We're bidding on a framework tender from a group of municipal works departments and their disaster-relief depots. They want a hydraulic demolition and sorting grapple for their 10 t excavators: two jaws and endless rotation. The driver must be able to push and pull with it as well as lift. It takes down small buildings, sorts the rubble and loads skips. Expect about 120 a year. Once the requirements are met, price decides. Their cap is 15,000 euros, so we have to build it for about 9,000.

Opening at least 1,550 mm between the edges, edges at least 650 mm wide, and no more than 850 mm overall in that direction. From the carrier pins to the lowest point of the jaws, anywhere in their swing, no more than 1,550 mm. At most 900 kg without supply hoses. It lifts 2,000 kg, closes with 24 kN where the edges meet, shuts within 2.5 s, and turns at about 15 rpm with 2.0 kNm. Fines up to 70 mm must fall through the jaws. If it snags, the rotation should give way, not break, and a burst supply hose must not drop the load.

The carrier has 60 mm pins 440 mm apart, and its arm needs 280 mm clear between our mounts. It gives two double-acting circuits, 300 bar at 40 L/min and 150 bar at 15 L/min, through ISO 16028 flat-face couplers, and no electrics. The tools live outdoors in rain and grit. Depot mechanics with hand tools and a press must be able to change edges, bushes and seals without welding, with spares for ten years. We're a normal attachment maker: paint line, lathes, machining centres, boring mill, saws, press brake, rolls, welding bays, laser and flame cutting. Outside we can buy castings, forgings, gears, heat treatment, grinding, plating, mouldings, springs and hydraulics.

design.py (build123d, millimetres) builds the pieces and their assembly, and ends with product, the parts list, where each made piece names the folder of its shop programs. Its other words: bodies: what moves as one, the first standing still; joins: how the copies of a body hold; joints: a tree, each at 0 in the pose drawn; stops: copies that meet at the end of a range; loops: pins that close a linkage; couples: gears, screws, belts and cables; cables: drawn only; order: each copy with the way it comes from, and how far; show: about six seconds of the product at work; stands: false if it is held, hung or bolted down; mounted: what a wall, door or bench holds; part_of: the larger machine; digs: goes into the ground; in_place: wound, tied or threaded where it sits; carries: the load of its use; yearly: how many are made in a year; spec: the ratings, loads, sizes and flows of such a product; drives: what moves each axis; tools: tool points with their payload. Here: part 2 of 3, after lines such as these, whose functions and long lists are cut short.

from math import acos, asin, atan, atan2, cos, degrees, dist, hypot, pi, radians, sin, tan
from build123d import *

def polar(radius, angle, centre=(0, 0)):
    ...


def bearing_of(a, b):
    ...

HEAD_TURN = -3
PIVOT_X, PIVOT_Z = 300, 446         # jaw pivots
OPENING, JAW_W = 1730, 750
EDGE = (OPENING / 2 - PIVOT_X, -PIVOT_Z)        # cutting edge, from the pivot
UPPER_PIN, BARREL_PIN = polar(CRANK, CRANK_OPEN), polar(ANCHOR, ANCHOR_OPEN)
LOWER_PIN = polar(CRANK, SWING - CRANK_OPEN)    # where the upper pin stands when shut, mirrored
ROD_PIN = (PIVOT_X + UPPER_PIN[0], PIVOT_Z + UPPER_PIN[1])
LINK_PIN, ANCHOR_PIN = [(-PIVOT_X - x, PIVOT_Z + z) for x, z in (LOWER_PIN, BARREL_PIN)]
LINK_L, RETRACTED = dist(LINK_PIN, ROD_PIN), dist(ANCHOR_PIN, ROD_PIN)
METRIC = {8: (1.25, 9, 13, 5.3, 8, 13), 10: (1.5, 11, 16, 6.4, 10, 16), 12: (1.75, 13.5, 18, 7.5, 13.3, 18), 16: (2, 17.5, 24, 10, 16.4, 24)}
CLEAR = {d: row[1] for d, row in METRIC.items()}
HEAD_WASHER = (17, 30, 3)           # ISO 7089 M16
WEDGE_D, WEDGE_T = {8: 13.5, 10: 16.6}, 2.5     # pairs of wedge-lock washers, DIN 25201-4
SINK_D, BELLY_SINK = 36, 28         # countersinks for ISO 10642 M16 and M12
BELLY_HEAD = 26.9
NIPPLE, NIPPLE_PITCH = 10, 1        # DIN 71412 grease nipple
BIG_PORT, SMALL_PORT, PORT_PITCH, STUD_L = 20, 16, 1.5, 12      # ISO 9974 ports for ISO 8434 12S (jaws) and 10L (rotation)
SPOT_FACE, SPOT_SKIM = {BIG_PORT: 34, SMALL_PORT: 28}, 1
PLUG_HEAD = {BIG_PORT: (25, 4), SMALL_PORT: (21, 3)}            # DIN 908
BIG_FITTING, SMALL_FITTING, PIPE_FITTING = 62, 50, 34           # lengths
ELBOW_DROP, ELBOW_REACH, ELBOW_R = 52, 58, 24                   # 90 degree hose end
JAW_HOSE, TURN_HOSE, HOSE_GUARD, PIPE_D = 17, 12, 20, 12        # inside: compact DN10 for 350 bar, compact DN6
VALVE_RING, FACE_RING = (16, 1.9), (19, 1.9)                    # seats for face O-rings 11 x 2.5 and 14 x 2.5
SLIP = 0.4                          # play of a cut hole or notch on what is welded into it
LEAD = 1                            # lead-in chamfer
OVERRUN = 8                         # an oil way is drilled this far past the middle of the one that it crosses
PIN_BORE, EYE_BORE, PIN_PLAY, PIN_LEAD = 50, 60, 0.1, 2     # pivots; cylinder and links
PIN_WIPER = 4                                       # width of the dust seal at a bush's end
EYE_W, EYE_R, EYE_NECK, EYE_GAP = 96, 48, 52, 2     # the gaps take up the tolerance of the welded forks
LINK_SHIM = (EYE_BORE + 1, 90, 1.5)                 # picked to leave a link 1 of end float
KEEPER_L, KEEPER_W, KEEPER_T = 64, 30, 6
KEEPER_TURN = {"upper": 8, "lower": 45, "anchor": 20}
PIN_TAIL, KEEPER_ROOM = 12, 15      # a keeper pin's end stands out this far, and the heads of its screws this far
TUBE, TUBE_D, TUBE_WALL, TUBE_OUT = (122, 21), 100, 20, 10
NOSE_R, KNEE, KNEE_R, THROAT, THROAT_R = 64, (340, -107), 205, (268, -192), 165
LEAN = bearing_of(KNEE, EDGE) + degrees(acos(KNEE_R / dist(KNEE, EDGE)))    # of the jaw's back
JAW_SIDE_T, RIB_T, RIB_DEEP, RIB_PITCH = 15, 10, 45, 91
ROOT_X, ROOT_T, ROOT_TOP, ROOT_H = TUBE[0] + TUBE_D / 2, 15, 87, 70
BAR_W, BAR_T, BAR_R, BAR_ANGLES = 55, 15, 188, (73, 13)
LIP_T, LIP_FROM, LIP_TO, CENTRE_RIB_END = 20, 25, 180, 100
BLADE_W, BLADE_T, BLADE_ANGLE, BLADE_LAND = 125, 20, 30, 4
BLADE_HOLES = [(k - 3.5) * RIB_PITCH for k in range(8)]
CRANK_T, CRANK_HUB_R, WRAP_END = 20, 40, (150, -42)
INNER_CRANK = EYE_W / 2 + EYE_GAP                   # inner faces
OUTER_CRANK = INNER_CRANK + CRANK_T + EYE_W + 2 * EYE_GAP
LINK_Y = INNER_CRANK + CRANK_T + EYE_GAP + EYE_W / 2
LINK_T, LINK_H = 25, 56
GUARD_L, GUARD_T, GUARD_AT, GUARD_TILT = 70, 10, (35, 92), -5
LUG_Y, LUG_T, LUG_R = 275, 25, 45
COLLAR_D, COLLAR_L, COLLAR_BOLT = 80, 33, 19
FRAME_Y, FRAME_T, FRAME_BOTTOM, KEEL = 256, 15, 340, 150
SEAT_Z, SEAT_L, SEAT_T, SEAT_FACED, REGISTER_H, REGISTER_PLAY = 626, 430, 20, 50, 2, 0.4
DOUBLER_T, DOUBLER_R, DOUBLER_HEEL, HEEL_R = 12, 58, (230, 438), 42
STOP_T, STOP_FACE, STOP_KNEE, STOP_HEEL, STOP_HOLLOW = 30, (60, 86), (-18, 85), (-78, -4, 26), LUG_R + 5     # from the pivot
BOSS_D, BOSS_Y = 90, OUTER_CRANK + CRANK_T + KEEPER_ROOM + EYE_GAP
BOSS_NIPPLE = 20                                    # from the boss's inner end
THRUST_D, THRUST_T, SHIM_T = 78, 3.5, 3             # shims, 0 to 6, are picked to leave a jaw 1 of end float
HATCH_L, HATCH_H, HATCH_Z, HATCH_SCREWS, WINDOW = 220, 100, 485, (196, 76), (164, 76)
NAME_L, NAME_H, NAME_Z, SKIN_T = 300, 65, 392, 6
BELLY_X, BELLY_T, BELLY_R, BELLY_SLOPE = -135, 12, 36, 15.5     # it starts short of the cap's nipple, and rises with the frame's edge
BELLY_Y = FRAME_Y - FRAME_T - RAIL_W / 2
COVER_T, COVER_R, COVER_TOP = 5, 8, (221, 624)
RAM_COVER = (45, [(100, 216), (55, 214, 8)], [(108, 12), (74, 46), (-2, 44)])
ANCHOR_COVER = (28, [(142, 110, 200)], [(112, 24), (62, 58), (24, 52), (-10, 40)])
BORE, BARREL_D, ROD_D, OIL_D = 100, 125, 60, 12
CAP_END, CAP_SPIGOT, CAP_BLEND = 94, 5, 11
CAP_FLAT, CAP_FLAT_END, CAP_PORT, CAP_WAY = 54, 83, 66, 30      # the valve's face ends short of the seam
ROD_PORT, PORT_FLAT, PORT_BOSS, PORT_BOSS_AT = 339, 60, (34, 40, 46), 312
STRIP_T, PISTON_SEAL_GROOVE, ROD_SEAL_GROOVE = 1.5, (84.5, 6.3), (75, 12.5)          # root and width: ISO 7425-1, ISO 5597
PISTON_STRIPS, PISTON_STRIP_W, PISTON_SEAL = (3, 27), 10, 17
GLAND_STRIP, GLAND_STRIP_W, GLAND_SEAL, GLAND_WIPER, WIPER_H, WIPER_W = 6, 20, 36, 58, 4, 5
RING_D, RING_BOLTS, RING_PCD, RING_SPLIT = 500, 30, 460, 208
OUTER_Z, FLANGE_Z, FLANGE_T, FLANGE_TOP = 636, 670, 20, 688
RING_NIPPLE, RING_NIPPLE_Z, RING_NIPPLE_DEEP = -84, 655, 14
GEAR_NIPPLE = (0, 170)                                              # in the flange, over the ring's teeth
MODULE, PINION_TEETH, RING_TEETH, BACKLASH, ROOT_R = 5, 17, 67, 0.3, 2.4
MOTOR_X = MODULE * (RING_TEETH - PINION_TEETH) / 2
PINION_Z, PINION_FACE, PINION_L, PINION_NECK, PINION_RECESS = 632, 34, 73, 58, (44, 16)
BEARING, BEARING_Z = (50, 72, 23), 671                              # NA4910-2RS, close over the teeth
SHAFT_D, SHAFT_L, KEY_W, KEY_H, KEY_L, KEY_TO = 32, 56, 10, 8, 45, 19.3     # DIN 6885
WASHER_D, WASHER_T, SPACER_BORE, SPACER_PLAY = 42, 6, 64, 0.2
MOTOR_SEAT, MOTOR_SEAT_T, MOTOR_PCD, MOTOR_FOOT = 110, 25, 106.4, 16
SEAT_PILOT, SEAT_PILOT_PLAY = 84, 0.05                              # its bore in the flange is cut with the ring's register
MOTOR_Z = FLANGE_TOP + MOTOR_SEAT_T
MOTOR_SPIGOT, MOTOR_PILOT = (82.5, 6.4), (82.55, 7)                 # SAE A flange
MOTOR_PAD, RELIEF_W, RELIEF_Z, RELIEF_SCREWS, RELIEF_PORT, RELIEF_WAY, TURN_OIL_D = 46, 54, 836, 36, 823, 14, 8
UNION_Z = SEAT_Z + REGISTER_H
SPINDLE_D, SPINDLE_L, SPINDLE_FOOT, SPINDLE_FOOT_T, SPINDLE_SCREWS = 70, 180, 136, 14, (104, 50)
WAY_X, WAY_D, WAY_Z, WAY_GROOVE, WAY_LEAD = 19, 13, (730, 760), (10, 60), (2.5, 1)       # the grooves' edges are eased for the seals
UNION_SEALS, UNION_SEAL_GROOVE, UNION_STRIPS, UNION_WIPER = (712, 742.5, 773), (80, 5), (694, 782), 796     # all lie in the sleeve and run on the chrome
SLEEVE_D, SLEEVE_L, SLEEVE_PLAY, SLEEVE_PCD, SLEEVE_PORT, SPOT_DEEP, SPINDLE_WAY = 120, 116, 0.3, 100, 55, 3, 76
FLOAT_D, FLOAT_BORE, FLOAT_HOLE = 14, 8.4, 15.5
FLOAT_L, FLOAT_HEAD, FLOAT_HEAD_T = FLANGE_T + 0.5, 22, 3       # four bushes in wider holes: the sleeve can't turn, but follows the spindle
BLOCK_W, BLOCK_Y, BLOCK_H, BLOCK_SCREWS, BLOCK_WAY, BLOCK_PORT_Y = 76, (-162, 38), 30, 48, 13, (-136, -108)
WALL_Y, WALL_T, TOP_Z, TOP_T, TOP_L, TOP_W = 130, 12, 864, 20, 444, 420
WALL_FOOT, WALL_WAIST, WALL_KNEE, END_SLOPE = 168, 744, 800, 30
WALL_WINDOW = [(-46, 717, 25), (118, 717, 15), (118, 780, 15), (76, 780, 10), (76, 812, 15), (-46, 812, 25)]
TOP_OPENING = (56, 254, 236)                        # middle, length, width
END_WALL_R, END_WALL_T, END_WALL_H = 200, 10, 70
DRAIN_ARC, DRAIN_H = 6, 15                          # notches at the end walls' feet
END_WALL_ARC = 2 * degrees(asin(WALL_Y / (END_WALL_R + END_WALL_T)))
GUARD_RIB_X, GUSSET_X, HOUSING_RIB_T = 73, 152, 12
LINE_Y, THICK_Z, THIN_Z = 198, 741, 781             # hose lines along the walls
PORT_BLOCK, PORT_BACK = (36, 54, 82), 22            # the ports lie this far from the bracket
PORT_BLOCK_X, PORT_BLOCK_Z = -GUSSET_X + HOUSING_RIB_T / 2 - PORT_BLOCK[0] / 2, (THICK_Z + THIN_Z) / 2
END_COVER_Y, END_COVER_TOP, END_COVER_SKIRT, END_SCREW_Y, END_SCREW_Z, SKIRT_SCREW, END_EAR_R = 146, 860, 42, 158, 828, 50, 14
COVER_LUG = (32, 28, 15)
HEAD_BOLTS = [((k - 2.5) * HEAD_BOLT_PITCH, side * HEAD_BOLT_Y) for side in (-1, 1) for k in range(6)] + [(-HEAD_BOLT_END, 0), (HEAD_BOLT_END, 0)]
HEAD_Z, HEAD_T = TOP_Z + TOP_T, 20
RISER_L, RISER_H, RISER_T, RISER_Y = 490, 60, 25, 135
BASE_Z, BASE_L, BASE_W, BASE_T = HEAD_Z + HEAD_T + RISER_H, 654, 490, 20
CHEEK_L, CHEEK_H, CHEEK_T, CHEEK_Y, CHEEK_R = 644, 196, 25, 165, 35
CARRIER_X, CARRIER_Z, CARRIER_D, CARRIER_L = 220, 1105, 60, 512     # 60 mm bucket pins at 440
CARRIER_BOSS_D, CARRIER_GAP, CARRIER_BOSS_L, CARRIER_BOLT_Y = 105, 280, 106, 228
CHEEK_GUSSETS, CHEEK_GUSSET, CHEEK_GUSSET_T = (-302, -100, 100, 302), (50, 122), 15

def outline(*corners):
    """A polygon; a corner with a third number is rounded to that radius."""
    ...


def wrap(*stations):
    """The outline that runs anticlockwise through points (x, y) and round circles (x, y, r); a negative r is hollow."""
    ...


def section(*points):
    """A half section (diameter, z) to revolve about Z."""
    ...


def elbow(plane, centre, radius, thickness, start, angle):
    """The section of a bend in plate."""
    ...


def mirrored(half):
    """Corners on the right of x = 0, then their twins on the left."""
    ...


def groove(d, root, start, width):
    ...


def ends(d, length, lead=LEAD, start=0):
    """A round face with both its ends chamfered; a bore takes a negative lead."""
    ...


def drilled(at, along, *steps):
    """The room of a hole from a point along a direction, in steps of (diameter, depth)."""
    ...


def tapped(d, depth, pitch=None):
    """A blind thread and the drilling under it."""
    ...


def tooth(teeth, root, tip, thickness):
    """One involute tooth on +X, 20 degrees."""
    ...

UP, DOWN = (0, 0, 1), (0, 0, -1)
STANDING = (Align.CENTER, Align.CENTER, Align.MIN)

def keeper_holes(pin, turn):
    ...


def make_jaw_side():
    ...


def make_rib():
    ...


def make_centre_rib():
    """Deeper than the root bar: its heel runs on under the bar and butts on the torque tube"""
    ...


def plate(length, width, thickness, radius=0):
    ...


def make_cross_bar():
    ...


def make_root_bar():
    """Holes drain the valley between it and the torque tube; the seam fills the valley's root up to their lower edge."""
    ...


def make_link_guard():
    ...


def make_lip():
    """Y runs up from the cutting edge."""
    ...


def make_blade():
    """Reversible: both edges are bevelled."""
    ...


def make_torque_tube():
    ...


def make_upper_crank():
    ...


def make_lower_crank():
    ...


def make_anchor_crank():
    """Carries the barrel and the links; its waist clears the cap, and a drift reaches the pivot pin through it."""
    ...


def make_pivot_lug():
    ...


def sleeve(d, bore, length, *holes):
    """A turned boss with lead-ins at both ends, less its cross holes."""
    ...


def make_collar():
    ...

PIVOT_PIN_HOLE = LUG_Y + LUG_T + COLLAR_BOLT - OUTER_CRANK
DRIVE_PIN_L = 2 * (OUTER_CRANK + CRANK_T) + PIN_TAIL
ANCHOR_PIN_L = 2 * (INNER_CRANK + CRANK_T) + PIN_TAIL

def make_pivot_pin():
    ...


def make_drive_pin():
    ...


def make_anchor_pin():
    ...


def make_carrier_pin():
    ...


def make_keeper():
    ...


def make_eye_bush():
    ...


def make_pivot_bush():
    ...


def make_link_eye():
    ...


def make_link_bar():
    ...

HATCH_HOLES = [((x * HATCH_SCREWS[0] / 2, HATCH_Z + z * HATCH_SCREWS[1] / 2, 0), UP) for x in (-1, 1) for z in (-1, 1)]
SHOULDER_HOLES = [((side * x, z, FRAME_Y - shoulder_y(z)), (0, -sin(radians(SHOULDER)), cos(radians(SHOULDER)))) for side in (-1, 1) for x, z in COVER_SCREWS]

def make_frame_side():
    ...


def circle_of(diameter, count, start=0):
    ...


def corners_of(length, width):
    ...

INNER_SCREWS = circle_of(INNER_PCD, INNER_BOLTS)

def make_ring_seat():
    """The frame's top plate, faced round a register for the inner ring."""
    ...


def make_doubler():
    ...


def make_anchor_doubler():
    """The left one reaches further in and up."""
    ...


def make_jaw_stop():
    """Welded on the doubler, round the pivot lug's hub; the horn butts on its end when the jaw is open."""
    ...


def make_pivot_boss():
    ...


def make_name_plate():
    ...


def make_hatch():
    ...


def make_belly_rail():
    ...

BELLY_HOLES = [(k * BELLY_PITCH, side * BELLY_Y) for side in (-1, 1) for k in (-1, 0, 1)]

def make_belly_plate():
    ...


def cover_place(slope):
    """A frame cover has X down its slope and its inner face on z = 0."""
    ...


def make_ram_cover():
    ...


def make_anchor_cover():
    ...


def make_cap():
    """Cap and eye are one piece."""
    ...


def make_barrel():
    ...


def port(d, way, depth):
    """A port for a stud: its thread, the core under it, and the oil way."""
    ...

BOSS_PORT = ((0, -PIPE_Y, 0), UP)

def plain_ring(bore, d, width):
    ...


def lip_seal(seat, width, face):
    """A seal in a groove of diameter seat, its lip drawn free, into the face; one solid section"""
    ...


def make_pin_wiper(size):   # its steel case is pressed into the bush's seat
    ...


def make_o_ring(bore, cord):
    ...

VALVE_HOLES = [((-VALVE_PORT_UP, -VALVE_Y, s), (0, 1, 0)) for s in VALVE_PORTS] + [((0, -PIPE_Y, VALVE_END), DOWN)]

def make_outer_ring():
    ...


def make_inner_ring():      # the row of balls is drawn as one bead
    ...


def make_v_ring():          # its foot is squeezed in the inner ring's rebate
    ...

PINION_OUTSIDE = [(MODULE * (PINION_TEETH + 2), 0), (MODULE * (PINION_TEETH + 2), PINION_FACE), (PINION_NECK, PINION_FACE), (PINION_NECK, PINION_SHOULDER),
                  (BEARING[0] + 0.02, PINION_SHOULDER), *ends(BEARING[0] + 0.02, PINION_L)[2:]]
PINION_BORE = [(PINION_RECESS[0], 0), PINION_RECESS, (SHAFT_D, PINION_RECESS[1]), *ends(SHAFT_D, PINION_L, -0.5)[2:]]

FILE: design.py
def make_pinion():
    pitch_r = MODULE * PINION_TEETH / 2
    root = 2 * pitch_r - 2.5 * MODULE
    with BuildPart() as pinion:
        with BuildSketch() as teeth:
            Circle(root / 2)
            with PolarLocations(0, PINION_TEETH):
                add(tooth(PINION_TEETH, root / 2, pitch_r + MODULE, pi * MODULE / 2 - BACKLASH / 2))
            fillet([v for v in teeth.vertices() if abs(hypot(v.X, v.Y) - root / 2) < 0.01 and abs(v.Y) > 0.01], ROOT_R)
        extrude(amount=PINION_FACE)
        revolve(section((0, PINION_FACE), *PINION_OUTSIDE[2:], (0, PINION_L)), Axis.Z)
        revolve(section((0, 0), *PINION_BORE, (0, PINION_L)), Axis.Z, mode=Mode.SUBTRACT)
        Box(KEY_TO, KEY_W, PINION_L, align=(Align.MIN, Align.CENTER, Align.MIN), mode=Mode.SUBTRACT)
    return pinion.part


def make_end_washer():
    return plain_ring(CLEAR[8], WASHER_D, WASHER_T)


SPACER = (BEARING[1] - 0.3, SPACER_BORE, MOTOR_Z - MOTOR_SPIGOT[1] - BEARING_Z - BEARING[2] - SPACER_PLAY)


def make_bearing_spacer():  # lies between the bearing's outer ring and the motor's spigot
    return sleeve(*SPACER)


SEAT_OUTSIDE = [*ends(SEAT_PILOT - SEAT_PILOT_PLAY, 0, start=-FLANGE_T)[:2], (SEAT_PILOT - SEAT_PILOT_PLAY, 0)]
SEAT_BORE = [(SPACER_BORE, -FLANGE_T), (SPACER_BORE, BEARING_Z - FLANGE_TOP), (BEARING[1], BEARING_Z - FLANGE_TOP), *ends(BEARING[1], MOTOR_SEAT_T - MOTOR_PILOT[1], -LEAD)[2:],
             (MOTOR_PILOT[0], MOTOR_SEAT_T - MOTOR_PILOT[1]), *ends(MOTOR_PILOT[0], MOTOR_SEAT_T, -0.5)[2:]]
MOTOR_SCREWS = circle_of(MOTOR_PCD, 4, 45)


def motor_seat_outline():
    return outline(*[(*p, 10) for p in circle_of(MOTOR_SEAT * 2 ** 0.5, 4, 45)])


def make_motor_seat():
    """Centres the motor and the bearing on a pilot in the flange; the motor's screws clamp it."""
    with BuildPart() as seat:
        extrude(motor_seat_outline(), MOTOR_SEAT_T, dir=UP)
        revolve(section((0, -FLANGE_T), *SEAT_OUTSIDE, (0, 0)), Axis.Z)
        revolve(section((0, -FLANGE_T), *SEAT_BORE, (0, MOTOR_SEAT_T)), Axis.Z, mode=Mode.SUBTRACT)
        with Locations(*MOTOR_SCREWS):
            Hole(CLEAR[12] / 2)
    return seat.part


def make_motor():           # orbital motor, flange face on z = 0
    with BuildPart() as motor:
        with BuildSketch():
            RectangleRounded(104, 104, 14)
            with Locations(*MOTOR_SCREWS):
                Circle(CLEAR[12] / 2, mode=Mode.SUBTRACT)
        extrude(amount=MOTOR_FOOT)
        revolve(section((38.1, -MOTOR_SPIGOT[1]), (MOTOR_SPIGOT[0], -MOTOR_SPIGOT[1]), (MOTOR_SPIGOT[0], 80), (87, 84), (87, 148), (78, 160), (0, 160), (0, 40), (38.1, 40)), Axis.Z)
        Cylinder(38.1 / 2, 40, align=STANDING, mode=Mode.SUBTRACT)
        with Locations((0, 0, RELIEF_Z - MOTOR_Z)):
            Box(MOTOR_PAD, RELIEF_W, 60, align=(Align.MAX, Align.CENTER, Align.CENTER))
        for z in (-1, 1):
            add(drilled((-MOTOR_PAD, 0, RELIEF_Z - MOTOR_Z + z * RELIEF_SCREWS / 2), (1, 0, 0), (8, 14)), mode=Mode.SUBTRACT)
        for y in (-1, 1):
            add(drilled((-MOTOR_PAD, y * RELIEF_WAY, RELIEF_PORT - MOTOR_Z), (1, 0, 0), (TURN_OIL_D, 20)), mode=Mode.SUBTRACT)
    return motor.part


SHAFT_SHOULDER = PINION_Z + PINION_L - MOTOR_Z
SHAFT_END = SHAFT_SHOULDER - SHAFT_L        # 1 short of the washer, which so clamps the pinion
KEY_AT = (SHAFT_D / 2 - 5, 0, (SHAFT_SHOULDER + SHAFT_END) / 2)


def make_key():
    with BuildPart() as key:
        with BuildSketch(Plane.YZ):
            SlotOverall(KEY_L, KEY_W, rotation=90)
        extrude(amount=KEY_H)
    return key.part


def make_motor_shaft():
    with BuildPart() as shaft:
        revolve(section((0, SHAFT_END), *ends(SHAFT_D - 0.03, 0, start=SHAFT_END)[:2], (SHAFT_D - 0.03, SHAFT_SHOULDER), (38, SHAFT_SHOULDER), (38, 39.9), (0, 39.9)), Axis.Z)
        with Locations(KEY_AT):
            add(make_key(), mode=Mode.SUBTRACT)
        add(drilled((0, 0, SHAFT_END), UP, (8, 18)), mode=Mode.SUBTRACT)
    return shaft.part


RELIEF_HOLES = [((-20, y * RELIEF_W / 2, RELIEF_PORT - RELIEF_Z), (0, -y, 0)) for y in (-1, 1)]


def make_relief_valve():
    with BuildPart() as valve:
        Box(40, RELIEF_W, 56, align=(Align.MAX, Align.CENTER, Align.CENTER))
        for z in (-1, 1):
            add(drilled((0, 0, z * RELIEF_SCREWS / 2), (-1, 0, 0), (CLEAR[8], 40)), mode=Mode.SUBTRACT)
        for at, along in RELIEF_HOLES:
            add(drilled(at, along, (SMALL_PORT, STUD_L), (TURN_OIL_D + 2, 19)), mode=Mode.SUBTRACT)
            add(drilled((0, -along[1] * RELIEF_WAY, at[2]), (-1, 0, 0), VALVE_RING, (TURN_OIL_D, 20)), mode=Mode.SUBTRACT)
    return valve.part


# ================================================================ rotary union
SPINDLE_GROOVES = [(WAY_GROOVE[1], z - UNION_Z - WAY_GROOVE[0] / 2, WAY_GROOVE[0]) for z in WAY_Z]


def spindle_outside(grooves):
    return [*ends(SPINDLE_FOOT, SPINDLE_FOOT_T), (SPINDLE_D, SPINDLE_FOOT_T), *[p for g in grooves for p in g], *ends(SPINDLE_D, SPINDLE_L, 2)[2:]]


def eased_groove(root, start, width):
    along, deep = WAY_LEAD
    return [(SPINDLE_D, start - along), *groove(SPINDLE_D - 2 * deep, root, start, width), (SPINDLE_D, start + width + along)]


SPINDLE_OUTSIDE = spindle_outside([eased_groove(*g) for g in SPINDLE_GROOVES])
SPINDLE_HOLES = [*[((x * WAY_X, 0, 0), UP, (WAY_D, z - UNION_Z + 7)) for x, z in zip((-1, 1), WAY_Z)],
                 *[((x * WAY_GROOVE[1] / 2, 0, z - UNION_Z), (-x, 0, 0), (WAY_GROOVE[0] - 0.5, WAY_GROOVE[1] / 2 - WAY_X)) for x, z in zip((-1, 1), WAY_Z)],
                 *[((0, y * BLOCK_SCREWS / 2, 0), UP, *tapped(10, 19)) for y in (-1, 1)],
                 *[((*p, 0), UP, (CLEAR[8], SPINDLE_FOOT_T)) for p in corners_of(*SPINDLE_SCREWS)]]


def make_spindle():
    with BuildPart() as spindle:
        revolve(section((0, 0), *SPINDLE_OUTSIDE, (0, SPINDLE_L)), Axis.Z)
        for hole in SPINDLE_HOLES:
            add(drilled(*hole), mode=Mode.SUBTRACT)
    return spindle.part


SLEEVE_PORTS = [((*polar(SLEEVE_D / 2 - SPOT_DEEP, side * SLEEVE_PORT), z - FLANGE_TOP), (*polar(-1, side * SLEEVE_PORT), 0)) for side, z in zip((-1, 1), WAY_Z)]
SLEEVE_PORT_STEPS = port(BIG_PORT, OIL_D, 26)
SLEEVE_SCREWS = circle_of(SLEEVE_PCD, 4)
SLEEVE_GROOVES = sorted([*[(UNION_SEAL_GROOVE[0], z, UNION_SEAL_GROOVE[1]) for z in UNION_SEALS], *[(SPINDLE_D + 2 * STRIP_T, z, PISTON_STRIP_W) for z in UNION_STRIPS],
                         (SPINDLE_D + 2 * WIPER_H, UNION_WIPER, WIPER_W)], key=lambda g: g[1])
SLEEVE_BORE = [*ends(SPINDLE_D + SLEEVE_PLAY, SLEEVE_L, -LEAD)[:2], *[p for root, z, w in SLEEVE_GROOVES for p in groove(SPINDLE_D + SLEEVE_PLAY, root, z - FLANGE_TOP, w)],
               *ends(SPINDLE_D + SLEEVE_PLAY, SLEEVE_L, -0.5)[2:]]


def make_sleeve():
    with BuildPart() as body:
        revolve(section(*ends(SLEEVE_D, SLEEVE_L), *SLEEVE_BORE[::-1]), Axis.Z)
        for at, along in SLEEVE_PORTS:
            add(drilled(at, -Vector(along), (SPOT_FACE[BIG_PORT], SPOT_DEEP)), mode=Mode.SUBTRACT)
            add(drilled(at, along, *SLEEVE_PORT_STEPS), mode=Mode.SUBTRACT)
        for p in SLEEVE_SCREWS:
            add(drilled((*p, 0), UP, *tapped(8, 18)), mode=Mode.SUBTRACT)
    return body.part


def make_sleeve_ring():
    """A V-ring, drawn free: it grips the sleeve, and its lip keeps the housing's water out of the gear."""
    with BuildPart() as ring:
        revolve(section((SLEEVE_D - 0.6, 4), (SLEEVE_D + 11, -0.5), (SLEEVE_D + 14, 0.5), (SLEEVE_D + 6, 5), (SLEEVE_D + 13, 6), (SLEEVE_D + 13, 10.5), (SLEEVE_D - 0.6, 10.5)), Axis.Z)
    return ring.part


FLOAT_OUTSIDE = [*ends(FLOAT_D, 0, 0.3)[:2], (FLOAT_D, FLOAT_L), (FLOAT_HEAD, FLOAT_L), (FLOAT_HEAD, FLOAT_L + FLOAT_HEAD_T)]


def make_sleeve_bush():
    with BuildPart() as spacer:
        revolve(section((0, 0), *FLOAT_OUTSIDE, (0, FLOAT_L + FLOAT_HEAD_T)), Axis.Z)
        Hole(FLOAT_BORE / 2)
    return spacer.part


BLOCK_PORTS = [((x * WAY_X, y, 0), UP) for x, y in zip((-1, 1), BLOCK_PORT_Y)]
BLOCK_PORT_STEPS = port(BIG_PORT, OIL_D, 0)[:2]
BLOCK_CROSS = [((x * WAY_X, BLOCK_Y[0], BLOCK_H - BLOCK_WAY), (0, 1, 0)) for x in (-1, 1)]
PLUG_SINK = (PLUG_HEAD[SMALL_PORT][0] + 1, PLUG_HEAD[SMALL_PORT][1] + 0.5)
BLOCK_CROSS_STEPS = (PLUG_SINK, (SMALL_PORT, PLUG_SINK[1] + STUD_L + 2.5), (SMALL_PORT - PORT_PITCH, OVERRUN - BLOCK_Y[0]))
BLOCK_SINK, BLOCK_RISER = (17, 11), (WAY_D, BLOCK_WAY + 3)


def make_union_block():
    """Leads the oil out from under the spindle, to ports that a spanner reaches from below."""
    with BuildPart() as block:
        with Locations((0, BLOCK_Y[0], 0)):
            Box(BLOCK_W, BLOCK_Y[1] - BLOCK_Y[0], BLOCK_H, align=(Align.CENTER, Align.MIN, Align.MIN))
        for (at, along), cross in zip(BLOCK_PORTS, BLOCK_CROSS):
            add(drilled(at, along, *BLOCK_PORT_STEPS), mode=Mode.SUBTRACT)
            add(drilled(*cross, *BLOCK_CROSS_STEPS), mode=Mode.SUBTRACT)
            add(drilled((at[0], 0, BLOCK_H), DOWN, FACE_RING, BLOCK_RISER), mode=Mode.SUBTRACT)
        for y in (-1, 1):
            add(drilled((0, y * BLOCK_SCREWS / 2, 0), UP, BLOCK_SINK, (CLEAR[10], BLOCK_H)), mode=Mode.SUBTRACT)
    return block.part


# ================================================================ housing
FLANGE_TAPS = [(MOTOR_X + x, y) for x, y in MOTOR_SCREWS]


def ring_flange_blank():
    with BuildSketch() as blank:
        Circle(RING_D / 2)
        Circle(SPINDLE_WAY / 2, mode=Mode.SUBTRACT)
        with Locations((MOTOR_X, 0)):
            Circle(SEAT_PILOT / 2, mode=Mode.SUBTRACT)
    return blank.sketch


def make_ring_flange():
    """Faced below, round a register for the outer ring."""
    with BuildPart() as flange:
        extrude(ring_flange_blank(), FLANGE_T)
        with BuildSketch():
            Circle(RING_D)
            Circle(RING_SPLIT - REGISTER_PLAY / 2, mode=Mode.SUBTRACT)
        extrude(amount=REGISTER_H, mode=Mode.SUBTRACT)
        for d, places in ((CLEAR[12], circle_of(RING_PCD, RING_BOLTS, 90)), (FLOAT_HOLE, SLEEVE_SCREWS), (12, FLANGE_TAPS), (NIPPLE, [GEAR_NIPPLE])):
            with Locations(*places):
                Hole(d / 2)
    return flange.part


def make_housing_wall():
    waist = TOP_L / 2 - (WALL_KNEE - WALL_WAIST) * tan(radians(END_SLOPE))
    with BuildPart() as wall:
        with BuildSketch():
            add(outline(*mirrored([(WALL_FOOT, FLANGE_TOP), (WALL_FOOT, WALL_WAIST - 15, 20), (waist, WALL_WAIST, 20), (TOP_L / 2, WALL_KNEE, 2 * COVER_R), (TOP_L / 2, TOP_Z)])))
            add(outline(*WALL_WINDOW), mode=Mode.SUBTRACT)
        extrude(amount=WALL_T)
    return wall.part


def make_end_wall():
    with BuildPart() as wall:
        extrude(elbow(Plane.XY, (0, 0), END_WALL_R, END_WALL_T, -END_WALL_ARC / 2, END_WALL_ARC), END_WALL_H)
        for start in (-END_WALL_ARC / 2 - DRAIN_ARC, END_WALL_ARC / 2 - DRAIN_ARC):
            extrude(elbow(Plane.XY, (0, 0), END_WALL_R - 1, END_WALL_T + 2, start, 2 * DRAIN_ARC), DRAIN_H, dir=UP, mode=Mode.SUBTRACT)
    return wall.part


def housing_rib(*corners):
    """Corners are (out from the wall, z)."""
    with BuildPart() as web:
        extrude(outline(*corners), HOUSING_RIB_T, dir=UP)
    return web.part


WALL_FACE = WALL_Y + WALL_T
RIB_TOP = TOP_W / 2 - WALL_FACE - 4


def make_guard_rib():
    """Arches over the two hose lines."""
    arch = LINE_Y - WALL_FACE + 18
    return housing_rib((0, FLANGE_TOP), (arch + 12, FLANGE_TOP), (arch + 20, THIN_Z + 5, 150), (RIB_TOP, TOP_Z), (0, TOP_Z), (0, THIN_Z + 36),
                       (arch, THIN_Z + 20, 15), (arch, THICK_Z - 22, 15), (0, THICK_Z - 30))


def make_top_gusset():
    return housing_rib((0, WALL_KNEE), (12, WALL_KNEE), (RIB_TOP, TOP_Z - 10), (RIB_TOP, TOP_Z), (0, TOP_Z))


def make_block_bracket():
    reach, half = LINE_Y - WALL_FACE - PORT_BACK, PORT_BLOCK[2] / 2
    return housing_rib((0, PORT_BLOCK_Z - half), (reach, PORT_BLOCK_Z - half), (reach, PORT_BLOCK_Z + half + 8), (RIB_TOP, TOP_Z - 10), (RIB_TOP, TOP_Z), (0, TOP_Z))


PORT_BLOCK_HOLES = [(BIG_PORT, THICK_Z - PORT_BLOCK_Z), (SMALL_PORT, THIN_Z - PORT_BLOCK_Z)]


PORT_FACE = PORT_BLOCK[1] - PORT_BACK


def plug_steps(d):
    return (PLUG_HEAD[d][0] + 2, SPOT_SKIM), (d, SPOT_SKIM + STUD_L + 2.5), (d - PORT_PITCH, SPOT_SKIM + STUD_L + 5), (TURN_OIL_D, PORT_FACE)


def make_port_block():
    """Each line runs through along X between spot faces, and has a plugged gauge port on the outer face, +Y."""
    length = PORT_BLOCK[0]
    with BuildPart() as block:
        with Locations((0, -PORT_BACK, 0)):
            Box(*PORT_BLOCK, align=(Align.CENTER, Align.MIN, Align.CENTER))
        for d, z in PORT_BLOCK_HOLES:
            for end in (-1, 1):
                add(drilled((end * length / 2, 0, z), (-end, 0, 0), (SPOT_FACE[d], SPOT_SKIM), (d, length)), mode=Mode.SUBTRACT)
            add(drilled((0, PORT_FACE, z), (0, -1, 0), *plug_steps(d)), mode=Mode.SUBTRACT)
    return block.part


def make_cover_lug():
    with BuildPart() as lug:
        Box(*COVER_LUG, align=STANDING)
        Hole(10 / 2)
    return lug.part


def housing_top_blank():
    with BuildSketch() as blank:
        RectangleRounded(TOP_L, TOP_W, 10)
        with Locations((TOP_OPENING[0], 0)):
            RectangleRounded(*TOP_OPENING[1:], 20, mode=Mode.SUBTRACT)
    return blank.sketch


def make_housing_top():
    with BuildPart() as top:
        extrude(housing_top_blank(), TOP_T)
        with Locations(*HEAD_BOLTS):
            Hole(CLEAR[16] / 2)
    return top.part


END_FOLD = WALL_KNEE + COVER_R * tan(radians(END_SLOPE / 2))


def end_cover_face():
    """The upright part of an end cover, with an ear for each screw."""
    with BuildSketch() as face:
        add(wrap(*mirrored([(END_COVER_Y, END_FOLD), (END_COVER_Y, END_FOLD + 8), (END_SCREW_Y, END_SCREW_Z, END_EAR_R), (END_COVER_Y - 6, END_COVER_TOP)])))
        with Locations((-END_SCREW_Y, END_SCREW_Z), (END_SCREW_Y, END_SCREW_Z)):
            Circle(CLEAR[10] / 2, mode=Mode.SUBTRACT)
    return face.sketch


def end_cover_skirt():
    """Hangs from y = 0, with an ear at each lower corner."""
    with BuildSketch() as skirt:
        add(wrap(*mirrored([(END_COVER_Y - 10, -END_COVER_SKIRT), (END_SCREW_Y, -SKIRT_SCREW, END_EAR_R), (END_COVER_Y, -END_COVER_SKIRT / 2), (END_COVER_Y, 0)])))
        with Locations((-END_SCREW_Y, -SKIRT_SCREW), (END_SCREW_Y, -SKIRT_SCREW)):
            Circle(CLEAR[10] / 2, mode=Mode.SUBTRACT)
    return skirt.sketch


SKIRT = Plane((0, *polar(COVER_R, 90 + END_SLOPE, (END_FOLD, -COVER_R))), (1, 0, 0), (0, *polar(1, 90 + END_SLOPE)))


def make_end_cover():
    """Inner face on z = 0, Y upward."""
    with BuildPart() as cover:
        extrude(end_cover_face(), COVER_T)
        extrude(elbow(Plane.YZ, (END_FOLD, -COVER_R), COVER_R, COVER_T, 90, END_SLOPE), END_COVER_Y, both=True)
        extrude(SKIRT * end_cover_skirt(), COVER_T, dir=SKIRT.z_dir)
    return cover.part


# ================================================================ adapter
def bolt_way(x, y):
    """The direction, in degrees, in which a head bolt's slot runs out to the edge."""
    return (90 if y > 0 else -90) if y else (0 if x > 0 else 180)


def make_head_plate():
    with BuildPart() as head:
        with BuildSketch():
            RectangleRounded(TOP_L, TOP_W, 10)
            with Locations(*[Location(polar(20, bolt_way(*p), p), bolt_way(*p)) for p in HEAD_BOLTS]):
                SlotCenterToCenter(40, CLEAR[16], mode=Mode.SUBTRACT)
        extrude(amount=HEAD_T)
    return head.part


def make_riser():
    return plate(RISER_L, RISER_H, RISER_T)


def make_adapter_base():
    return plate(BASE_L, BASE_W, BASE_T, 5)


def make_cheek():
    with BuildPart() as cheek:
        with BuildSketch():
            add(outline(*mirrored([(CHEEK_L / 2, 0), (CHEEK_L / 2, CHEEK_H, CHEEK_R)])))
            with Locations((0, CARRIER_Z - BASE_Z - BASE_T)), GridLocations(2 * CARRIER_X, 0, 2, 1):
                Circle((CARRIER_BOSS_D + SLIP) / 2, mode=Mode.SUBTRACT)
        extrude(amount=CHEEK_T)
    return cheek.part


def make_cheek_gusset():
    foot, height = CHEEK_GUSSET
    with BuildPart() as gusset:
        extrude(outline((0, 0), (foot, 0), (foot, 8), (12, height), (0, height)), CHEEK_GUSSET_T)
    return gusset.part


CARRIER_BOSS_HOLE = CARRIER_BOLT_Y - CARRIER_GAP / 2


def make_carrier_boss():
    return sleeve(CARRIER_BOSS_D, CARRIER_D, CARRIER_BOSS_L, drilled((0, -CARRIER_BOSS_D / 2, CARRIER_BOSS_HOLE), (0, 1, 0), (CLEAR[16], CARRIER_BOSS_D)))


# ================================================================ standard parts
def hexagon(flats, z, height):
    """A hexagon with its corners turned off."""
    with BuildPart() as nut:
        with BuildSketch(Plane.XY.offset(z)):
            RegularPolygon(flats / 2, 6, major_radius=False)
        extrude(amount=height)
        revolve(section((0, z), *ends(flats * 1.2, height, flats * 0.1, z), (0, z + height)), Axis.Z, mode=Mode.INTERSECT)
    return nut.part


def shank(d, length):
    return section((0, -length), *ends(d, 0, 0.6, -length)[:2], (d, 0), (0, 0))


def make_bolt(d, length):
    with BuildPart() as bolt:
        add(hexagon(METRIC[d][2], 0, METRIC[d][3]))
        revolve(shank(d, length), Axis.Z)
    return bolt.part


def make_combi_screw(d, length):
    """For a short grip: a pair of wedge-lock washers is captive under the head, and bears on z = 0; drawn as one"""
    with BuildPart() as screw:
        add(hexagon(METRIC[d][2], WEDGE_T, METRIC[d][3]))
        Cylinder(WEDGE_D[d] / 2, WEDGE_T, align=STANDING)
        revolve(shank(d, length - WEDGE_T), Axis.Z)
    return screw.part


def make_nut(d):
    with BuildPart() as nut:
        add(hexagon(METRIC[d][2], 0, METRIC[d][4]))
        Hole(d / 2)
    return nut.part


def socket(flats, z):
    with BuildSketch(Plane.XY.offset(z)) as sketch:
        RegularPolygon(flats / 2, 6, major_radius=False)
    return sketch.sketch


def make_cap_screw(d, length):
    head = METRIC[d][5]
    with BuildPart() as screw:
        revolve(section((0, 0), (head, 0), *ends(head, d, d / 10)[2:], (0, d)), Axis.Z)
        revolve(shank(d, length), Axis.Z)
        extrude(socket(d - 2, d), -d * 0.55, mode=Mode.SUBTRACT)
    return screw.part


def make_set_screw(d, length):
    with BuildPart() as screw:
        revolve(shank(d, length), Axis.Z)
        extrude(socket(d / 2, 0), -d / 2, mode=Mode.SUBTRACT)
    return screw.part


def make_sunk_screw(d, length, head, rim=0):
    cone = [(d, -rim - (head - d) / 2), *[(head, -rim)] * bool(rim), (head, 0)]
    with BuildPart() as screw:
        revolve(section((0, -length), *ends(d, 0, 0.6, -length)[:2], *cone, (0, 0)), Axis.Z)
        extrude(socket(round(d * 0.64), 0), -5, mode=Mode.SUBTRACT)
    return screw.part


def make_plug(d):
    head, height = PLUG_HEAD[d]
    with BuildPart() as plug:
        revolve(section((0, 0), (head, 0), *ends(head, height, 0.6)[2:], (0, height)), Axis.Z)
        revolve(shank(d, STUD_L), Axis.Z)
        extrude(socket(d / 2, height), -7.5, mode=Mode.SUBTRACT)
    return plug.part


def make_nipple():
    with BuildPart() as nipple:
        add(hexagon(11, 0, 4))
        revolve(section((2, -6), (NIPPLE, -6), (NIPPLE, 0), (7, 4), (5, 7), (6.5, 9.5), (4.5, 12), (2, 12)), Axis.Z)
    return nipple.part


def make_fitting(thread, flats, length):
    """The stud points to -z; stud adaptor, swivel nut and ferrule are drawn as one"""
    with BuildPart() as fitting:
        add(hexagon(flats, 0, 9))
        add(hexagon(flats, 11, 15))
        revolve(section((0, -STUD_L), (thread, -STUD_L), (thread, 28), *ends(flats - 1, length - 28, 1, 28), (0, length)), Axis.Z)
        Hole(thread / 4)
    return fitting.part


def make_elbow_fitting():
    """The stud points to -z and the hose leaves along +x; stud adaptor, swivel nut, bend and ferrule are drawn as one"""
    neck, tube, bore = ELBOW_DROP - ELBOW_R, 14, BIG_PORT / 2
    with BuildPart() as fitting:
        add(hexagon(27, 0, 9))
        add(hexagon(24, 11, 15))
        revolve(section((0, -STUD_L), (BIG_PORT, -STUD_L), (BIG_PORT, neck), (0, neck)), Axis.Z)
        Hole(bore / 2)
        with BuildSketch(Plane.XY.offset(neck)):
            Circle(tube / 2)
            Circle(bore / 2, mode=Mode.SUBTRACT)
        revolve(axis=Axis((ELBOW_R, 0, neck), (0, 1, 0)), revolution_arc=90)
        with Locations(Location((ELBOW_R, 0, ELBOW_DROP), (0, 90, 0))):
            add(sleeve(JAW_HOSE + 6, bore, ELBOW_REACH - ELBOW_R))
    return fitting.part


# ================================================================ places
SIDES = (-1, 1)
HEAD = Rot(0, 0, HEAD_TURN)
HALVES = [Rot(0, 0, 0), Rot(0, 0, 180)]                         # right or front, then left or rear
JAWS = [half * Pos(PIVOT_X, 0, PIVOT_Z) for half in HALVES]
RAM = Pos(ANCHOR_PIN[0], 0, ANCHOR_PIN[1]) * Rot(0, -bearing_of(ANCHOR_PIN, ROD_PIN), 0)       # X along the cylinder
LINK = Pos((ROD_PIN[0] + LINK_PIN[0]) / 2, 0, (ROD_PIN[1] + LINK_PIN[1]) / 2) * Rot(0, -bearing_of(LINK_PIN, ROD_PIN), 0)
MOTOR = HEAD * Pos(MOTOR_X, 0, MOTOR_Z)
FLIP = Rot(180, 0, 0)


def upright(y, thickness=0, at=(0, 0), turn=0):
    """Stands a piece drawn in (x, z) with its middle at y."""
    return Pos(at[0], y + thickness / 2, at[1]) * Rot(90, 0, 0) * Rot(0, 0, turn)


def outward(side, y, at=(0, 0)):
    """Z points away from the middle plane, starting y from it; Y is up."""
    return Plane((at[0], side * y, at[1]), (-side, 0, 0), (0, side, 0)).location


def crosswise(x, side, y, thickness, z=0):
    """Stands a web drawn in (out, z) square to a wall."""
    return Plane((x - side * thickness / 2, side * y, z), (0, side, 0), (side, 0, 0)).location


def facing(at, angle):
    """X runs across the jaw, and Z points from a point (x, z) at an angle."""
    return Plane((at[0], 0, at[1]), (0, 1, 0), (cos(radians(angle)), 0, sin(radians(angle)))).location


def along_ram(s):
    return RAM * Plane((s, 0, 0), (0, 0, -1), (1, 0, 0)).location


def out_of(at, along):
    """For what is screwed into a hole."""
    return Plane(at, z_dir=-Vector(along)).location


def point(place, *xyz):
    return list((place * Pos(*xyz)).position)


def way(place, *xyz):
    return list((place * Pos(*xyz)).position - place.position)


PIVOTS = [jaw * outward(side, 0) for jaw in JAWS for side in SIDES]
BOSSES = [pivot * Pos(0, 0, BOSS_Y) for pivot in PIVOTS]
RAM_EYES = [RAM * upright(0, EYE_W), RAM * upright(0, EYE_W, (RETRACTED, 0), 90)]
LINK_EYES = [LINK * upright(side * LINK_Y, EYE_W, (end * LINK_L / 2, 0), 90 * end) for side in SIDES for end in (1, -1)]
CRANK_YS = [side * (y + CRANK_T / 2) for y in (INNER_CRANK, OUTER_CRANK) for side in SIDES]
KEEPERS = [jaw * upright(-y - CRANK_T, 0, pin, KEEPER_TURN[name]) for jaw, y, pin, name in (
    (JAWS[0], OUTER_CRANK, UPPER_PIN, "upper"), (JAWS[1], OUTER_CRANK, LOWER_PIN, "lower"), (JAWS[1], INNER_CRANK, BARREL_PIN, "anchor"))]
BLADES = [jaw * facing(EDGE, LEAN) for jaw in JAWS]
FRAME_SIDES = [Plane((0, side * FRAME_Y, 0), (side, 0, 0), (0, -side, 0)).location for side in SIDES]
END_COVERS = [HEAD * half * facing((TOP_L / 2, 0), 0) for half in HALVES]
END_EARS = [place * face * Pos(side * END_SCREW_Y, up) for face, up in ((Pos(), END_SCREW_Z), (SKIRT.location, -SKIRT_SCREW)) for place in END_COVERS for side in SIDES]
CARRIER_BOSSES = [HEAD * outward(side, CARRIER_GAP / 2, (x * CARRIER_X, CARRIER_Z)) for side in SIDES for x in SIDES]
PORT_BLOCKS = [HEAD * Pos(PORT_BLOCK_X, side * LINE_Y, PORT_BLOCK_Z) for side in SIDES]
SLEEVE = HEAD * Pos(0, 0, FLANGE_TOP)
RELIEF = HEAD * Pos(MOTOR_X - MOTOR_PAD, 0, RELIEF_Z)
UNION_BLOCK = Pos(0, 0, UNION_Z - BLOCK_H)
RING_SCREWS = circle_of(RING_PCD, RING_BOLTS, 90)
BLOCK_FITTINGS = [[block * out_of((end * (PORT_BLOCK[0] / 2 - SPOT_SKIM), 0, z), (-end, 0, 0)) for block in PORT_BLOCKS for end in SIDES] for _, z in PORT_BLOCK_HOLES]
BIG_FITTINGS = BLOCK_FITTINGS[0] + [SLEEVE * out_of(*hole) for hole in SLEEVE_PORTS]
SMALL_FITTINGS = BLOCK_FITTINGS[1] + [RELIEF * out_of(*hole) for hole in RELIEF_HOLES]
PIPE_FITTINGS = [along_ram(0) * out_of(*VALVE_HOLES[2]), along_ram(PORT_BOSS_AT) * out_of(*BOSS_PORT)]
ELBOW_TURNS, ELBOW_DIP = (-30, -20), 45     # where the hoses leave the union's block and the valve
ELBOWS = [*[UNION_BLOCK * Plane(at, (*polar(1, turn), 0), DOWN).location for (at, _), turn in zip(BLOCK_PORTS, ELBOW_TURNS)],
          *[along_ram(0) * Plane(at, (sin(radians(ELBOW_DIP)), 0, cos(radians(ELBOW_DIP))), (0, -1, 0)).location for at, _ in VALVE_HOLES[:2]]]
BIG_PLUGS, SMALL_PLUGS = [[block * out_of((0, side * (PORT_FACE - SPOT_SKIM), z), (0, -side, 0)) for block, side in zip(PORT_BLOCKS, SIDES)] for _, z in PORT_BLOCK_HOLES]
SMALL_PLUGS += [UNION_BLOCK * out_of(*hole) * Pos(0, 0, -PLUG_SINK[1]) for hole in BLOCK_CROSS]
VALVE_RINGS = [RELIEF * out_of((-VALVE_RING[1] / 2, side * RELIEF_WAY, RELIEF_PORT - RELIEF_Z), (1, 0, 0)) for side in SIDES]
FACE_RINGS = [*[Pos(x * WAY_X, 0, UNION_Z - FACE_RING[1] / 2) for x in SIDES], along_ram(0) * out_of((0, -CAP_FLAT - FACE_RING[1] / 2, CAP_PORT), (0, 1, 0))]

NIPPLES = [place * out_of((0, -r, z), (0, 1, 0)) for places, r, z in ((BOSSES, BOSS_D / 2, BOSS_NIPPLE), (RAM_EYES + LINK_EYES, EYE_R, EYE_W / 2)) for place in places]
NIPPLES += [HEAD * out_of((*polar(RING_D / 2 - RING_NIPPLE_DEEP, RING_NIPPLE), RING_NIPPLE_Z), (*polar(-1, RING_NIPPLE), 0)), HEAD * Pos(*GEAR_NIPPLE, FLANGE_TOP)]
COUPLERS = [Plane(at, z_dir=down).location for at, down in (((113, -421, 245), (-0.08, -0.05, -1)), ((575, -137, 375), (0.2, 0, -1)),
                                                            ((88, -444, 205), (-0.3, -0.05, -1)), ((565, -46, 385), (0.15, 0, -1)))]

if __name__ == "__main__":
    jaw_side, slat, centre_rib, cross_bar, root_bar, lip, blade = make_jaw_side(), make_rib(), make_centre_rib(), make_cross_bar(), make_root_bar(), make_lip(), make_blade()
    tube, upper_crank, lower_crank, lug, collar, link_guard = make_torque_tube(), make_upper_crank(), make_lower_crank(), make_pivot_lug(), make_collar(), make_link_guard()
    pivot_pin, drive_pin, carrier_pin, keeper, eye_bush, pivot_bush = make_pivot_pin(), make_drive_pin(), make_carrier_pin(), make_keeper(), make_eye_bush(), make_pivot_bush()
    link_bar, link_eye, frame_side, pivot_boss, anchor_crank, jaw_stop = make_link_bar(), make_link_eye(), make_frame_side(), make_pivot_boss(), make_anchor_crank(), make_jaw_stop()
    pad, anchor_pad, name_plate, hatch, rail = make_doubler(), make_anchor_doubler(), make_name_plate(), make_hatch(), make_belly_rail()
    wall, end_wall, guard_rib, top_gusset, bracket = make_housing_wall(), make_end_wall(), make_guard_rib(), make_top_gusset(), make_block_bracket()
    port_block, cover_lug, end_cover = make_port_block(), make_cover_lug(), make_end_cover()
    riser, cheek, cheek_gusset, carrier_boss = make_riser(), make_cheek(), make_cheek_gusset(), make_carrier_boss()
    combi8x20, combi10x20, combi10x25 = make_combi_screw(8, 20), make_combi_screw(10, 20), make_combi_screw(10, 25)
    m12x100, m16x65, m16x130 = make_bolt(12, 100), make_bolt(16, 65), make_bolt(16, 130)
    nut12, nut16, blade_screw, belly_screw, nipple = make_nut(12), make_nut(16), make_sunk_screw(16, 60, SINK_D - 2, 1), make_sunk_screw(12, 30, BELLY_HEAD), make_nipple()
    cap8x30, cap8x35, cap8x50, cap10x35 = make_cap_screw(8, 30), make_cap_screw(8, 35), make_cap_screw(8, 50), make_cap_screw(10, 35)
    cap12x35, cap12x40, cap12x60, head_washer, sleeve_bush = make_cap_screw(12, 35), make_cap_screw(12, 40), make_cap_screw(12, 60), plain_ring(*HEAD_WASHER), make_sleeve_bush()
    big_fitting, small_fitting, pipe_fitting = make_fitting(BIG_PORT, 27, BIG_FITTING), make_fitting(SMALL_PORT, 22, SMALL_FITTING), make_fitting(BIG_PORT, 27, PIPE_FITTING)
    elbow_fitting, big_plug, small_plug = make_elbow_fitting(), make_plug(BIG_PORT), make_plug(SMALL_PORT)
    piston_strip, union_strip = plain_ring(BORE - 2 * STRIP_T, BORE - 0.06, PISTON_STRIP_W - 0.2), plain_ring(SPINDLE_D + 0.06, SPINDLE_D + 2 * STRIP_T, PISTON_STRIP_W - 0.2)
    union_seal, face_ring, valve_ring = lip_seal(*UNION_SEAL_GROOVE, SPINDLE_D), make_o_ring(14, 2.5), make_o_ring(11, 2.5)
    eye_wiper, pivot_wiper, shim, link_shim = make_pin_wiper(EYE_BORE), make_pin_wiper(PIN_BORE), plain_ring(PIN_BORE + 1, COLLAR_D, SHIM_T), plain_ring(*LINK_SHIM)
    assembly = Compound(children=[
        HEAD * Pos(0, 0, HEAD_Z) * make_head_plate(),  # Head plate-1
        *[HEAD * upright(side * (RISER_Y + RISER_T / 2), RISER_T, (0, BASE_Z - RISER_H / 2)) * riser for side in SIDES],  # Riser
        HEAD * Pos(0, 0, BASE_Z) * make_adapter_base(),  # Adapter base-1
        *[HEAD * outward(side, CHEEK_Y, (0, BASE_Z + BASE_T)) * cheek for side in SIDES],  # Cheek
        *[HEAD * crosswise(x, side, CHEEK_Y + CHEEK_T, CHEEK_GUSSET_T, BASE_Z + BASE_T) * cheek_gusset for side in SIDES for x in CHEEK_GUSSETS],  # Cheek gusset
        *[place * carrier_boss for place in CARRIER_BOSSES],  # Carrier boss
        *[HEAD * upright(0, CARRIER_L, (x * CARRIER_X, CARRIER_Z)) * carrier_pin for x in SIDES],  # Carrier pin
        *[place * out_of((0, CARRIER_BOSS_D / 2, CARRIER_BOSS_HOLE), (0, -1, 0)) * m16x130 for place in CARRIER_BOSSES],  # Carrier bolt
        *[place * out_of((0, -CARRIER_BOSS_D / 2, CARRIER_BOSS_HOLE), (0, 1, 0)) * nut16 for place in CARRIER_BOSSES],  # Carrier nut
        *[HEAD * Pos(*p, HEAD_Z + HEAD_T + HEAD_WASHER[2]) * m16x65 for p in HEAD_BOLTS],  # Head bolt
        *[HEAD * Pos(*p, HEAD_Z + HEAD_T) * head_washer for p in HEAD_BOLTS],  # Head washer
        *[HEAD * Pos(*p, TOP_Z) * FLIP * nut16 for p in HEAD_BOLTS],  # Head nut
        HEAD * Pos(0, 0, FLANGE_TOP - FLANGE_T) * make_ring_flange(),  # Ring flange-1
        HEAD * Pos(MOTOR_X, 0, FLANGE_TOP) * make_motor_seat(),  # Motor seat-1
        *[HEAD * upright(side * (WALL_Y + WALL_T / 2), WALL_T) * wall for side in SIDES],  # Housing wall
        *[HEAD * half * Pos(0, 0, FLANGE_TOP) * end_wall for half in HALVES],  # End wall
        HEAD * Pos(0, 0, TOP_Z) * make_housing_top(),  # Housing top-1
        *[HEAD * crosswise(x * GUARD_RIB_X, side, WALL_FACE, HOUSING_RIB_T) * guard_rib for side in SIDES for x in SIDES],  # Guard rib
        *[HEAD * crosswise(GUSSET_X, side, WALL_FACE, HOUSING_RIB_T) * top_gusset for side in SIDES],  # Top gusset
        *[HEAD * crosswise(-GUSSET_X, side, WALL_FACE, HOUSING_RIB_T) * bracket for side in SIDES],  # Block bracket
        *[place * half * port_block for place, half in zip(PORT_BLOCKS, HALVES[::-1])],  # Port block
        *[place * Pos(0, 0, -COVER_LUG[2]) * cover_lug for place in END_EARS],  # Cover lug
        *[place * end_cover for place in END_COVERS],  # End cover
        *[place * Pos(0, 0, COVER_T) * combi10x20 for place in END_EARS],  # End cover screw
        HEAD * make_outer_ring(),  # Outer ring-1
        *[HEAD * Pos(*p, FLANGE_TOP) * cap12x40 for p in RING_SCREWS],  # Flange screw
        make_inner_ring(),  # Inner ring-1
        *[Pos(*p, UNION_Z - SEAT_T) * FLIP * cap12x35 for p in INNER_SCREWS],  # Ring screw
        Pos(0, 0, SEAT_Z) * make_v_ring(),  # V-ring-1
        MOTOR * make_motor(),  # Motor-1
        MOTOR * make_motor_shaft(),  # Motor shaft-1
        *[MOTOR * Pos(*p, MOTOR_FOOT) * cap12x60 for p in MOTOR_SCREWS],  # Motor screw
        MOTOR * Pos(*KEY_AT) * make_key(),  # Key-1
        HEAD * Pos(MOTOR_X, 0, PINION_Z) * make_pinion(),  # Pinion-1
        HEAD * Pos(MOTOR_X, 0, PINION_Z + PINION_RECESS[1] - WASHER_T) * make_end_washer(),  # End washer-1
        HEAD * Pos(MOTOR_X, 0, PINION_Z + PINION_RECESS[1] - WASHER_T) * FLIP * make_bolt(8, 20),  # Pinion screw-1
        HEAD * Pos(MOTOR_X, 0, BEARING_Z) * sleeve(PINION_NECK, BEARING[0], BEARING[2]),  # Bearing inner-1
        HEAD * Pos(MOTOR_X, 0, BEARING_Z) * sleeve(BEARING[1], PINION_NECK + 0.1, BEARING[2]),  # Bearing outer-1
        HEAD * Pos(MOTOR_X, 0, BEARING_Z + BEARING[2]) * make_bearing_spacer(),  # Bearing spacer-1
        RELIEF * make_relief_valve(),  # Relief valve-1
        *[RELIEF * out_of((-40, 0, z * RELIEF_SCREWS / 2), (1, 0, 0)) * cap8x50 for z in SIDES],  # Relief screw
        SLEEVE * make_sleeve(),  # Union sleeve-1
        *[Pos(0, 0, z) * union_seal for z in UNION_SEALS],  # Union seal
        *[Pos(0, 0, z + 0.1) * union_strip for z in UNION_STRIPS],  # Union strip
        Pos(0, 0, UNION_WIPER) * lip_seal(SPINDLE_D + 2 * WIPER_H, WIPER_W, SPINDLE_D),  # Union wiper-1
        SLEEVE * make_sleeve_ring(),  # Sleeve ring-1
        *[SLEEVE * Pos(*p, 0) * FLIP * sleeve_bush for p in SLEEVE_SCREWS],  # Sleeve bush
        *[SLEEVE * Pos(*p, -FLOAT_L - FLOAT_HEAD_T) * FLIP * cap8x35 for p in SLEEVE_SCREWS],  # Sleeve screw
        Pos(0, 0, UNION_Z) * make_spindle(),  # Union spindle-1
        *[Pos(*p, UNION_Z + SPINDLE_FOOT_T) * cap8x30 for p in corners_of(*SPINDLE_SCREWS)],  # Spindle screw
        UNION_BLOCK * make_union_block(),  # Union block-1
        *[place * face_ring for place in FACE_RINGS],  # Face ring
        *[UNION_BLOCK * Pos(0, y * BLOCK_SCREWS / 2, BLOCK_SINK[1]) * FLIP * cap10x35 for y in SIDES],  # Block screw
        Pos(0, 0, UNION_Z - SEAT_T) * make_ring_seat(),  # Ring seat-1
        *[place * frame_side for place in FRAME_SIDES],  # Frame side
        *[upright(side * (FRAME_Y + DOUBLER_T / 2), DOUBLER_T) * pad for side in SIDES],  # Doubler
        *[HALVES[1] * upright(-side * (FRAME_Y + DOUBLER_T / 2), DOUBLER_T) * anchor_pad for side in SIDES],  # Anchor doubler
        *[place * pivot_boss for place in BOSSES],  # Pivot boss
        *[place * Pos(0, 0, PIN_WIPER) * pivot_bush for place in BOSSES],  # Pivot bush
        *[place * pivot_wiper for place in BOSSES],  # Pivot wiper
        *[jaw * upright(side * (FRAME_Y + DOUBLER_T + STOP_T / 2), STOP_T) * jaw_stop for jaw in JAWS for side in SIDES],  # Jaw stop
        *[outward(side, FRAME_Y, (0, NAME_Z)) * name_plate for side in SIDES],  # Name plate
        *[outward(side, FRAME_Y, (0, HATCH_Z)) * hatch for side in SIDES],  # Hatch
        *[place * out_of(*hole) * Pos(0, 0, SKIN_T) * combi8x20 for place in FRAME_SIDES for hole in HATCH_HOLES],  # Hatch screw
        *[Pos(0, side * BELLY_Y, FRAME_BOTTOM + BELLY_T) * rail for side in SIDES],  # Belly rail
        Pos(0, 0, FRAME_BOTTOM) * make_belly_plate(),  # Belly plate-1
        *[Pos(*p, FRAME_BOTTOM + (BELLY_SINK - BELLY_HEAD) / 2) * FLIP * belly_screw for p in BELLY_HOLES],  # Belly screw
        cover_place(RAM_COVER[0]) * make_ram_cover(),  # Ram cover-1
        HALVES[1] * cover_place(ANCHOR_COVER[0]) * make_anchor_cover(),  # Anchor cover-1
        *[place * out_of(*hole) * Pos(0, 0, COVER_T) * combi8x20 for place in FRAME_SIDES for hole in SHOULDER_HOLES],  # Cover screw
        *[jaw * upright(0, 0, TUBE) * tube for jaw in JAWS],  # Torque tube
        *[jaw * facing((ROOT_X, ROOT_TOP - ROOT_H / 2), 0) * root_bar for jaw in JAWS],  # Root bar
        *[JAWS[0] * upright(y, CRANK_T) * upper_crank for y in CRANK_YS],  # Upper crank
        *[JAWS[1] * upright(y, CRANK_T) * anchor_crank for y in CRANK_YS[:2]],  # Anchor crank
        *[JAWS[1] * upright(y, CRANK_T) * lower_crank for y in CRANK_YS[2:]],  # Lower crank
        *[JAWS[0] * Pos(GUARD_AT[0], side * LINK_Y, GUARD_AT[1]) * Rot(0, -GUARD_TILT, 0) * link_guard for side in (*SIDES, 0)],  # Link guard
        *[jaw * upright(side * (LUG_Y + LUG_T / 2), LUG_T) * lug for jaw in JAWS for side in SIDES],  # Pivot lug
        *[pivot * Pos(0, 0, LUG_Y + LUG_T) * collar for pivot in PIVOTS],  # Collar
        *[jaw * upright(side * (JAW_W - JAW_SIDE_T) / 2, JAW_SIDE_T) * jaw_side for jaw in JAWS for side in SIDES],  # Jaw side
        *[jaw * upright(0, JAW_SIDE_T) * centre_rib for jaw in JAWS],  # Centre rib
        *[jaw * upright(k * RIB_PITCH, RIB_T) * slat for jaw in JAWS for k in (-1, 1, -2, 2, -3, 3)],  # Rib
        *[jaw * facing(polar(BAR_R, angle, KNEE), angle) * cross_bar for jaw in JAWS for angle in BAR_ANGLES],  # Cross bar
        *[place * Pos(0, 0, -LIP_T) * lip for place in BLADES],  # Lip
        *[place * blade for place in BLADES],  # Blade
        *[place * Pos(x, BLADE_W / 2, BLADE_T) * blade_screw for place in BLADES for x in BLADE_HOLES],  # Blade screw
        *[place * Pos(x, BLADE_W / 2, -LIP_T) * FLIP * nut16 for place in BLADES for x in BLADE_HOLES],  # Blade nut
        *[pivot * Pos(0, 0, OUTER_CRANK) * pivot_pin for pivot in PIVOTS],  # Pivot pin
        *[pivot * Pos(0, 0, LUG_Y - SHIM_T) * shim for pivot in PIVOTS],  # Shim
        *[pivot * out_of((0, COLLAR_D / 2, OUTER_CRANK + PIVOT_PIN_HOLE), (0, -1, 0)) * m12x100 for pivot in PIVOTS],  # Pivot bolt
        *[pivot * out_of((0, -COLLAR_D / 2, OUTER_CRANK + PIVOT_PIN_HOLE), (0, 1, 0)) * nut12 for pivot in PIVOTS],  # Pivot nut
        *[place * Pos(0, 0, PIN_TAIL - DRIVE_PIN_L) * drive_pin for place in KEEPERS[:2]],  # Drive pin
        KEEPERS[2] * Pos(0, 0, PIN_TAIL - ANCHOR_PIN_L) * make_anchor_pin(),  # Anchor pin-1
        *[place * keeper for place in KEEPERS],  # Keeper
        *[place * Pos(*p, KEEPER_T) * combi10x25 for place in KEEPERS for p in keeper_holes((0, 0), 0)],  # Keeper screw
        *[LINK * upright(side * LINK_Y, LINK_T) * link_bar for side in SIDES],  # Link bar
        *[place * link_eye for place in LINK_EYES],  # Link eye
        *[place * Pos(0, 0, z) * link_shim for place in LINK_EYES for z in (-LINK_SHIM[2], EYE_W)],  # Link shim
        *[place * Pos(0, 0, PIN_WIPER) * eye_bush for place in RAM_EYES + LINK_EYES],  # Eye bush
        *[place * Pos(0, 0, z) * eye_wiper for place in RAM_EYES + LINK_EYES for z in (0, EYE_W - PIN_WIPER)],  # Eye wiper
        along_ram(0) * make_cap(),  # Cylinder cap-1
        along_ram(CAP_END) * make_barrel(),  # Barrel-1
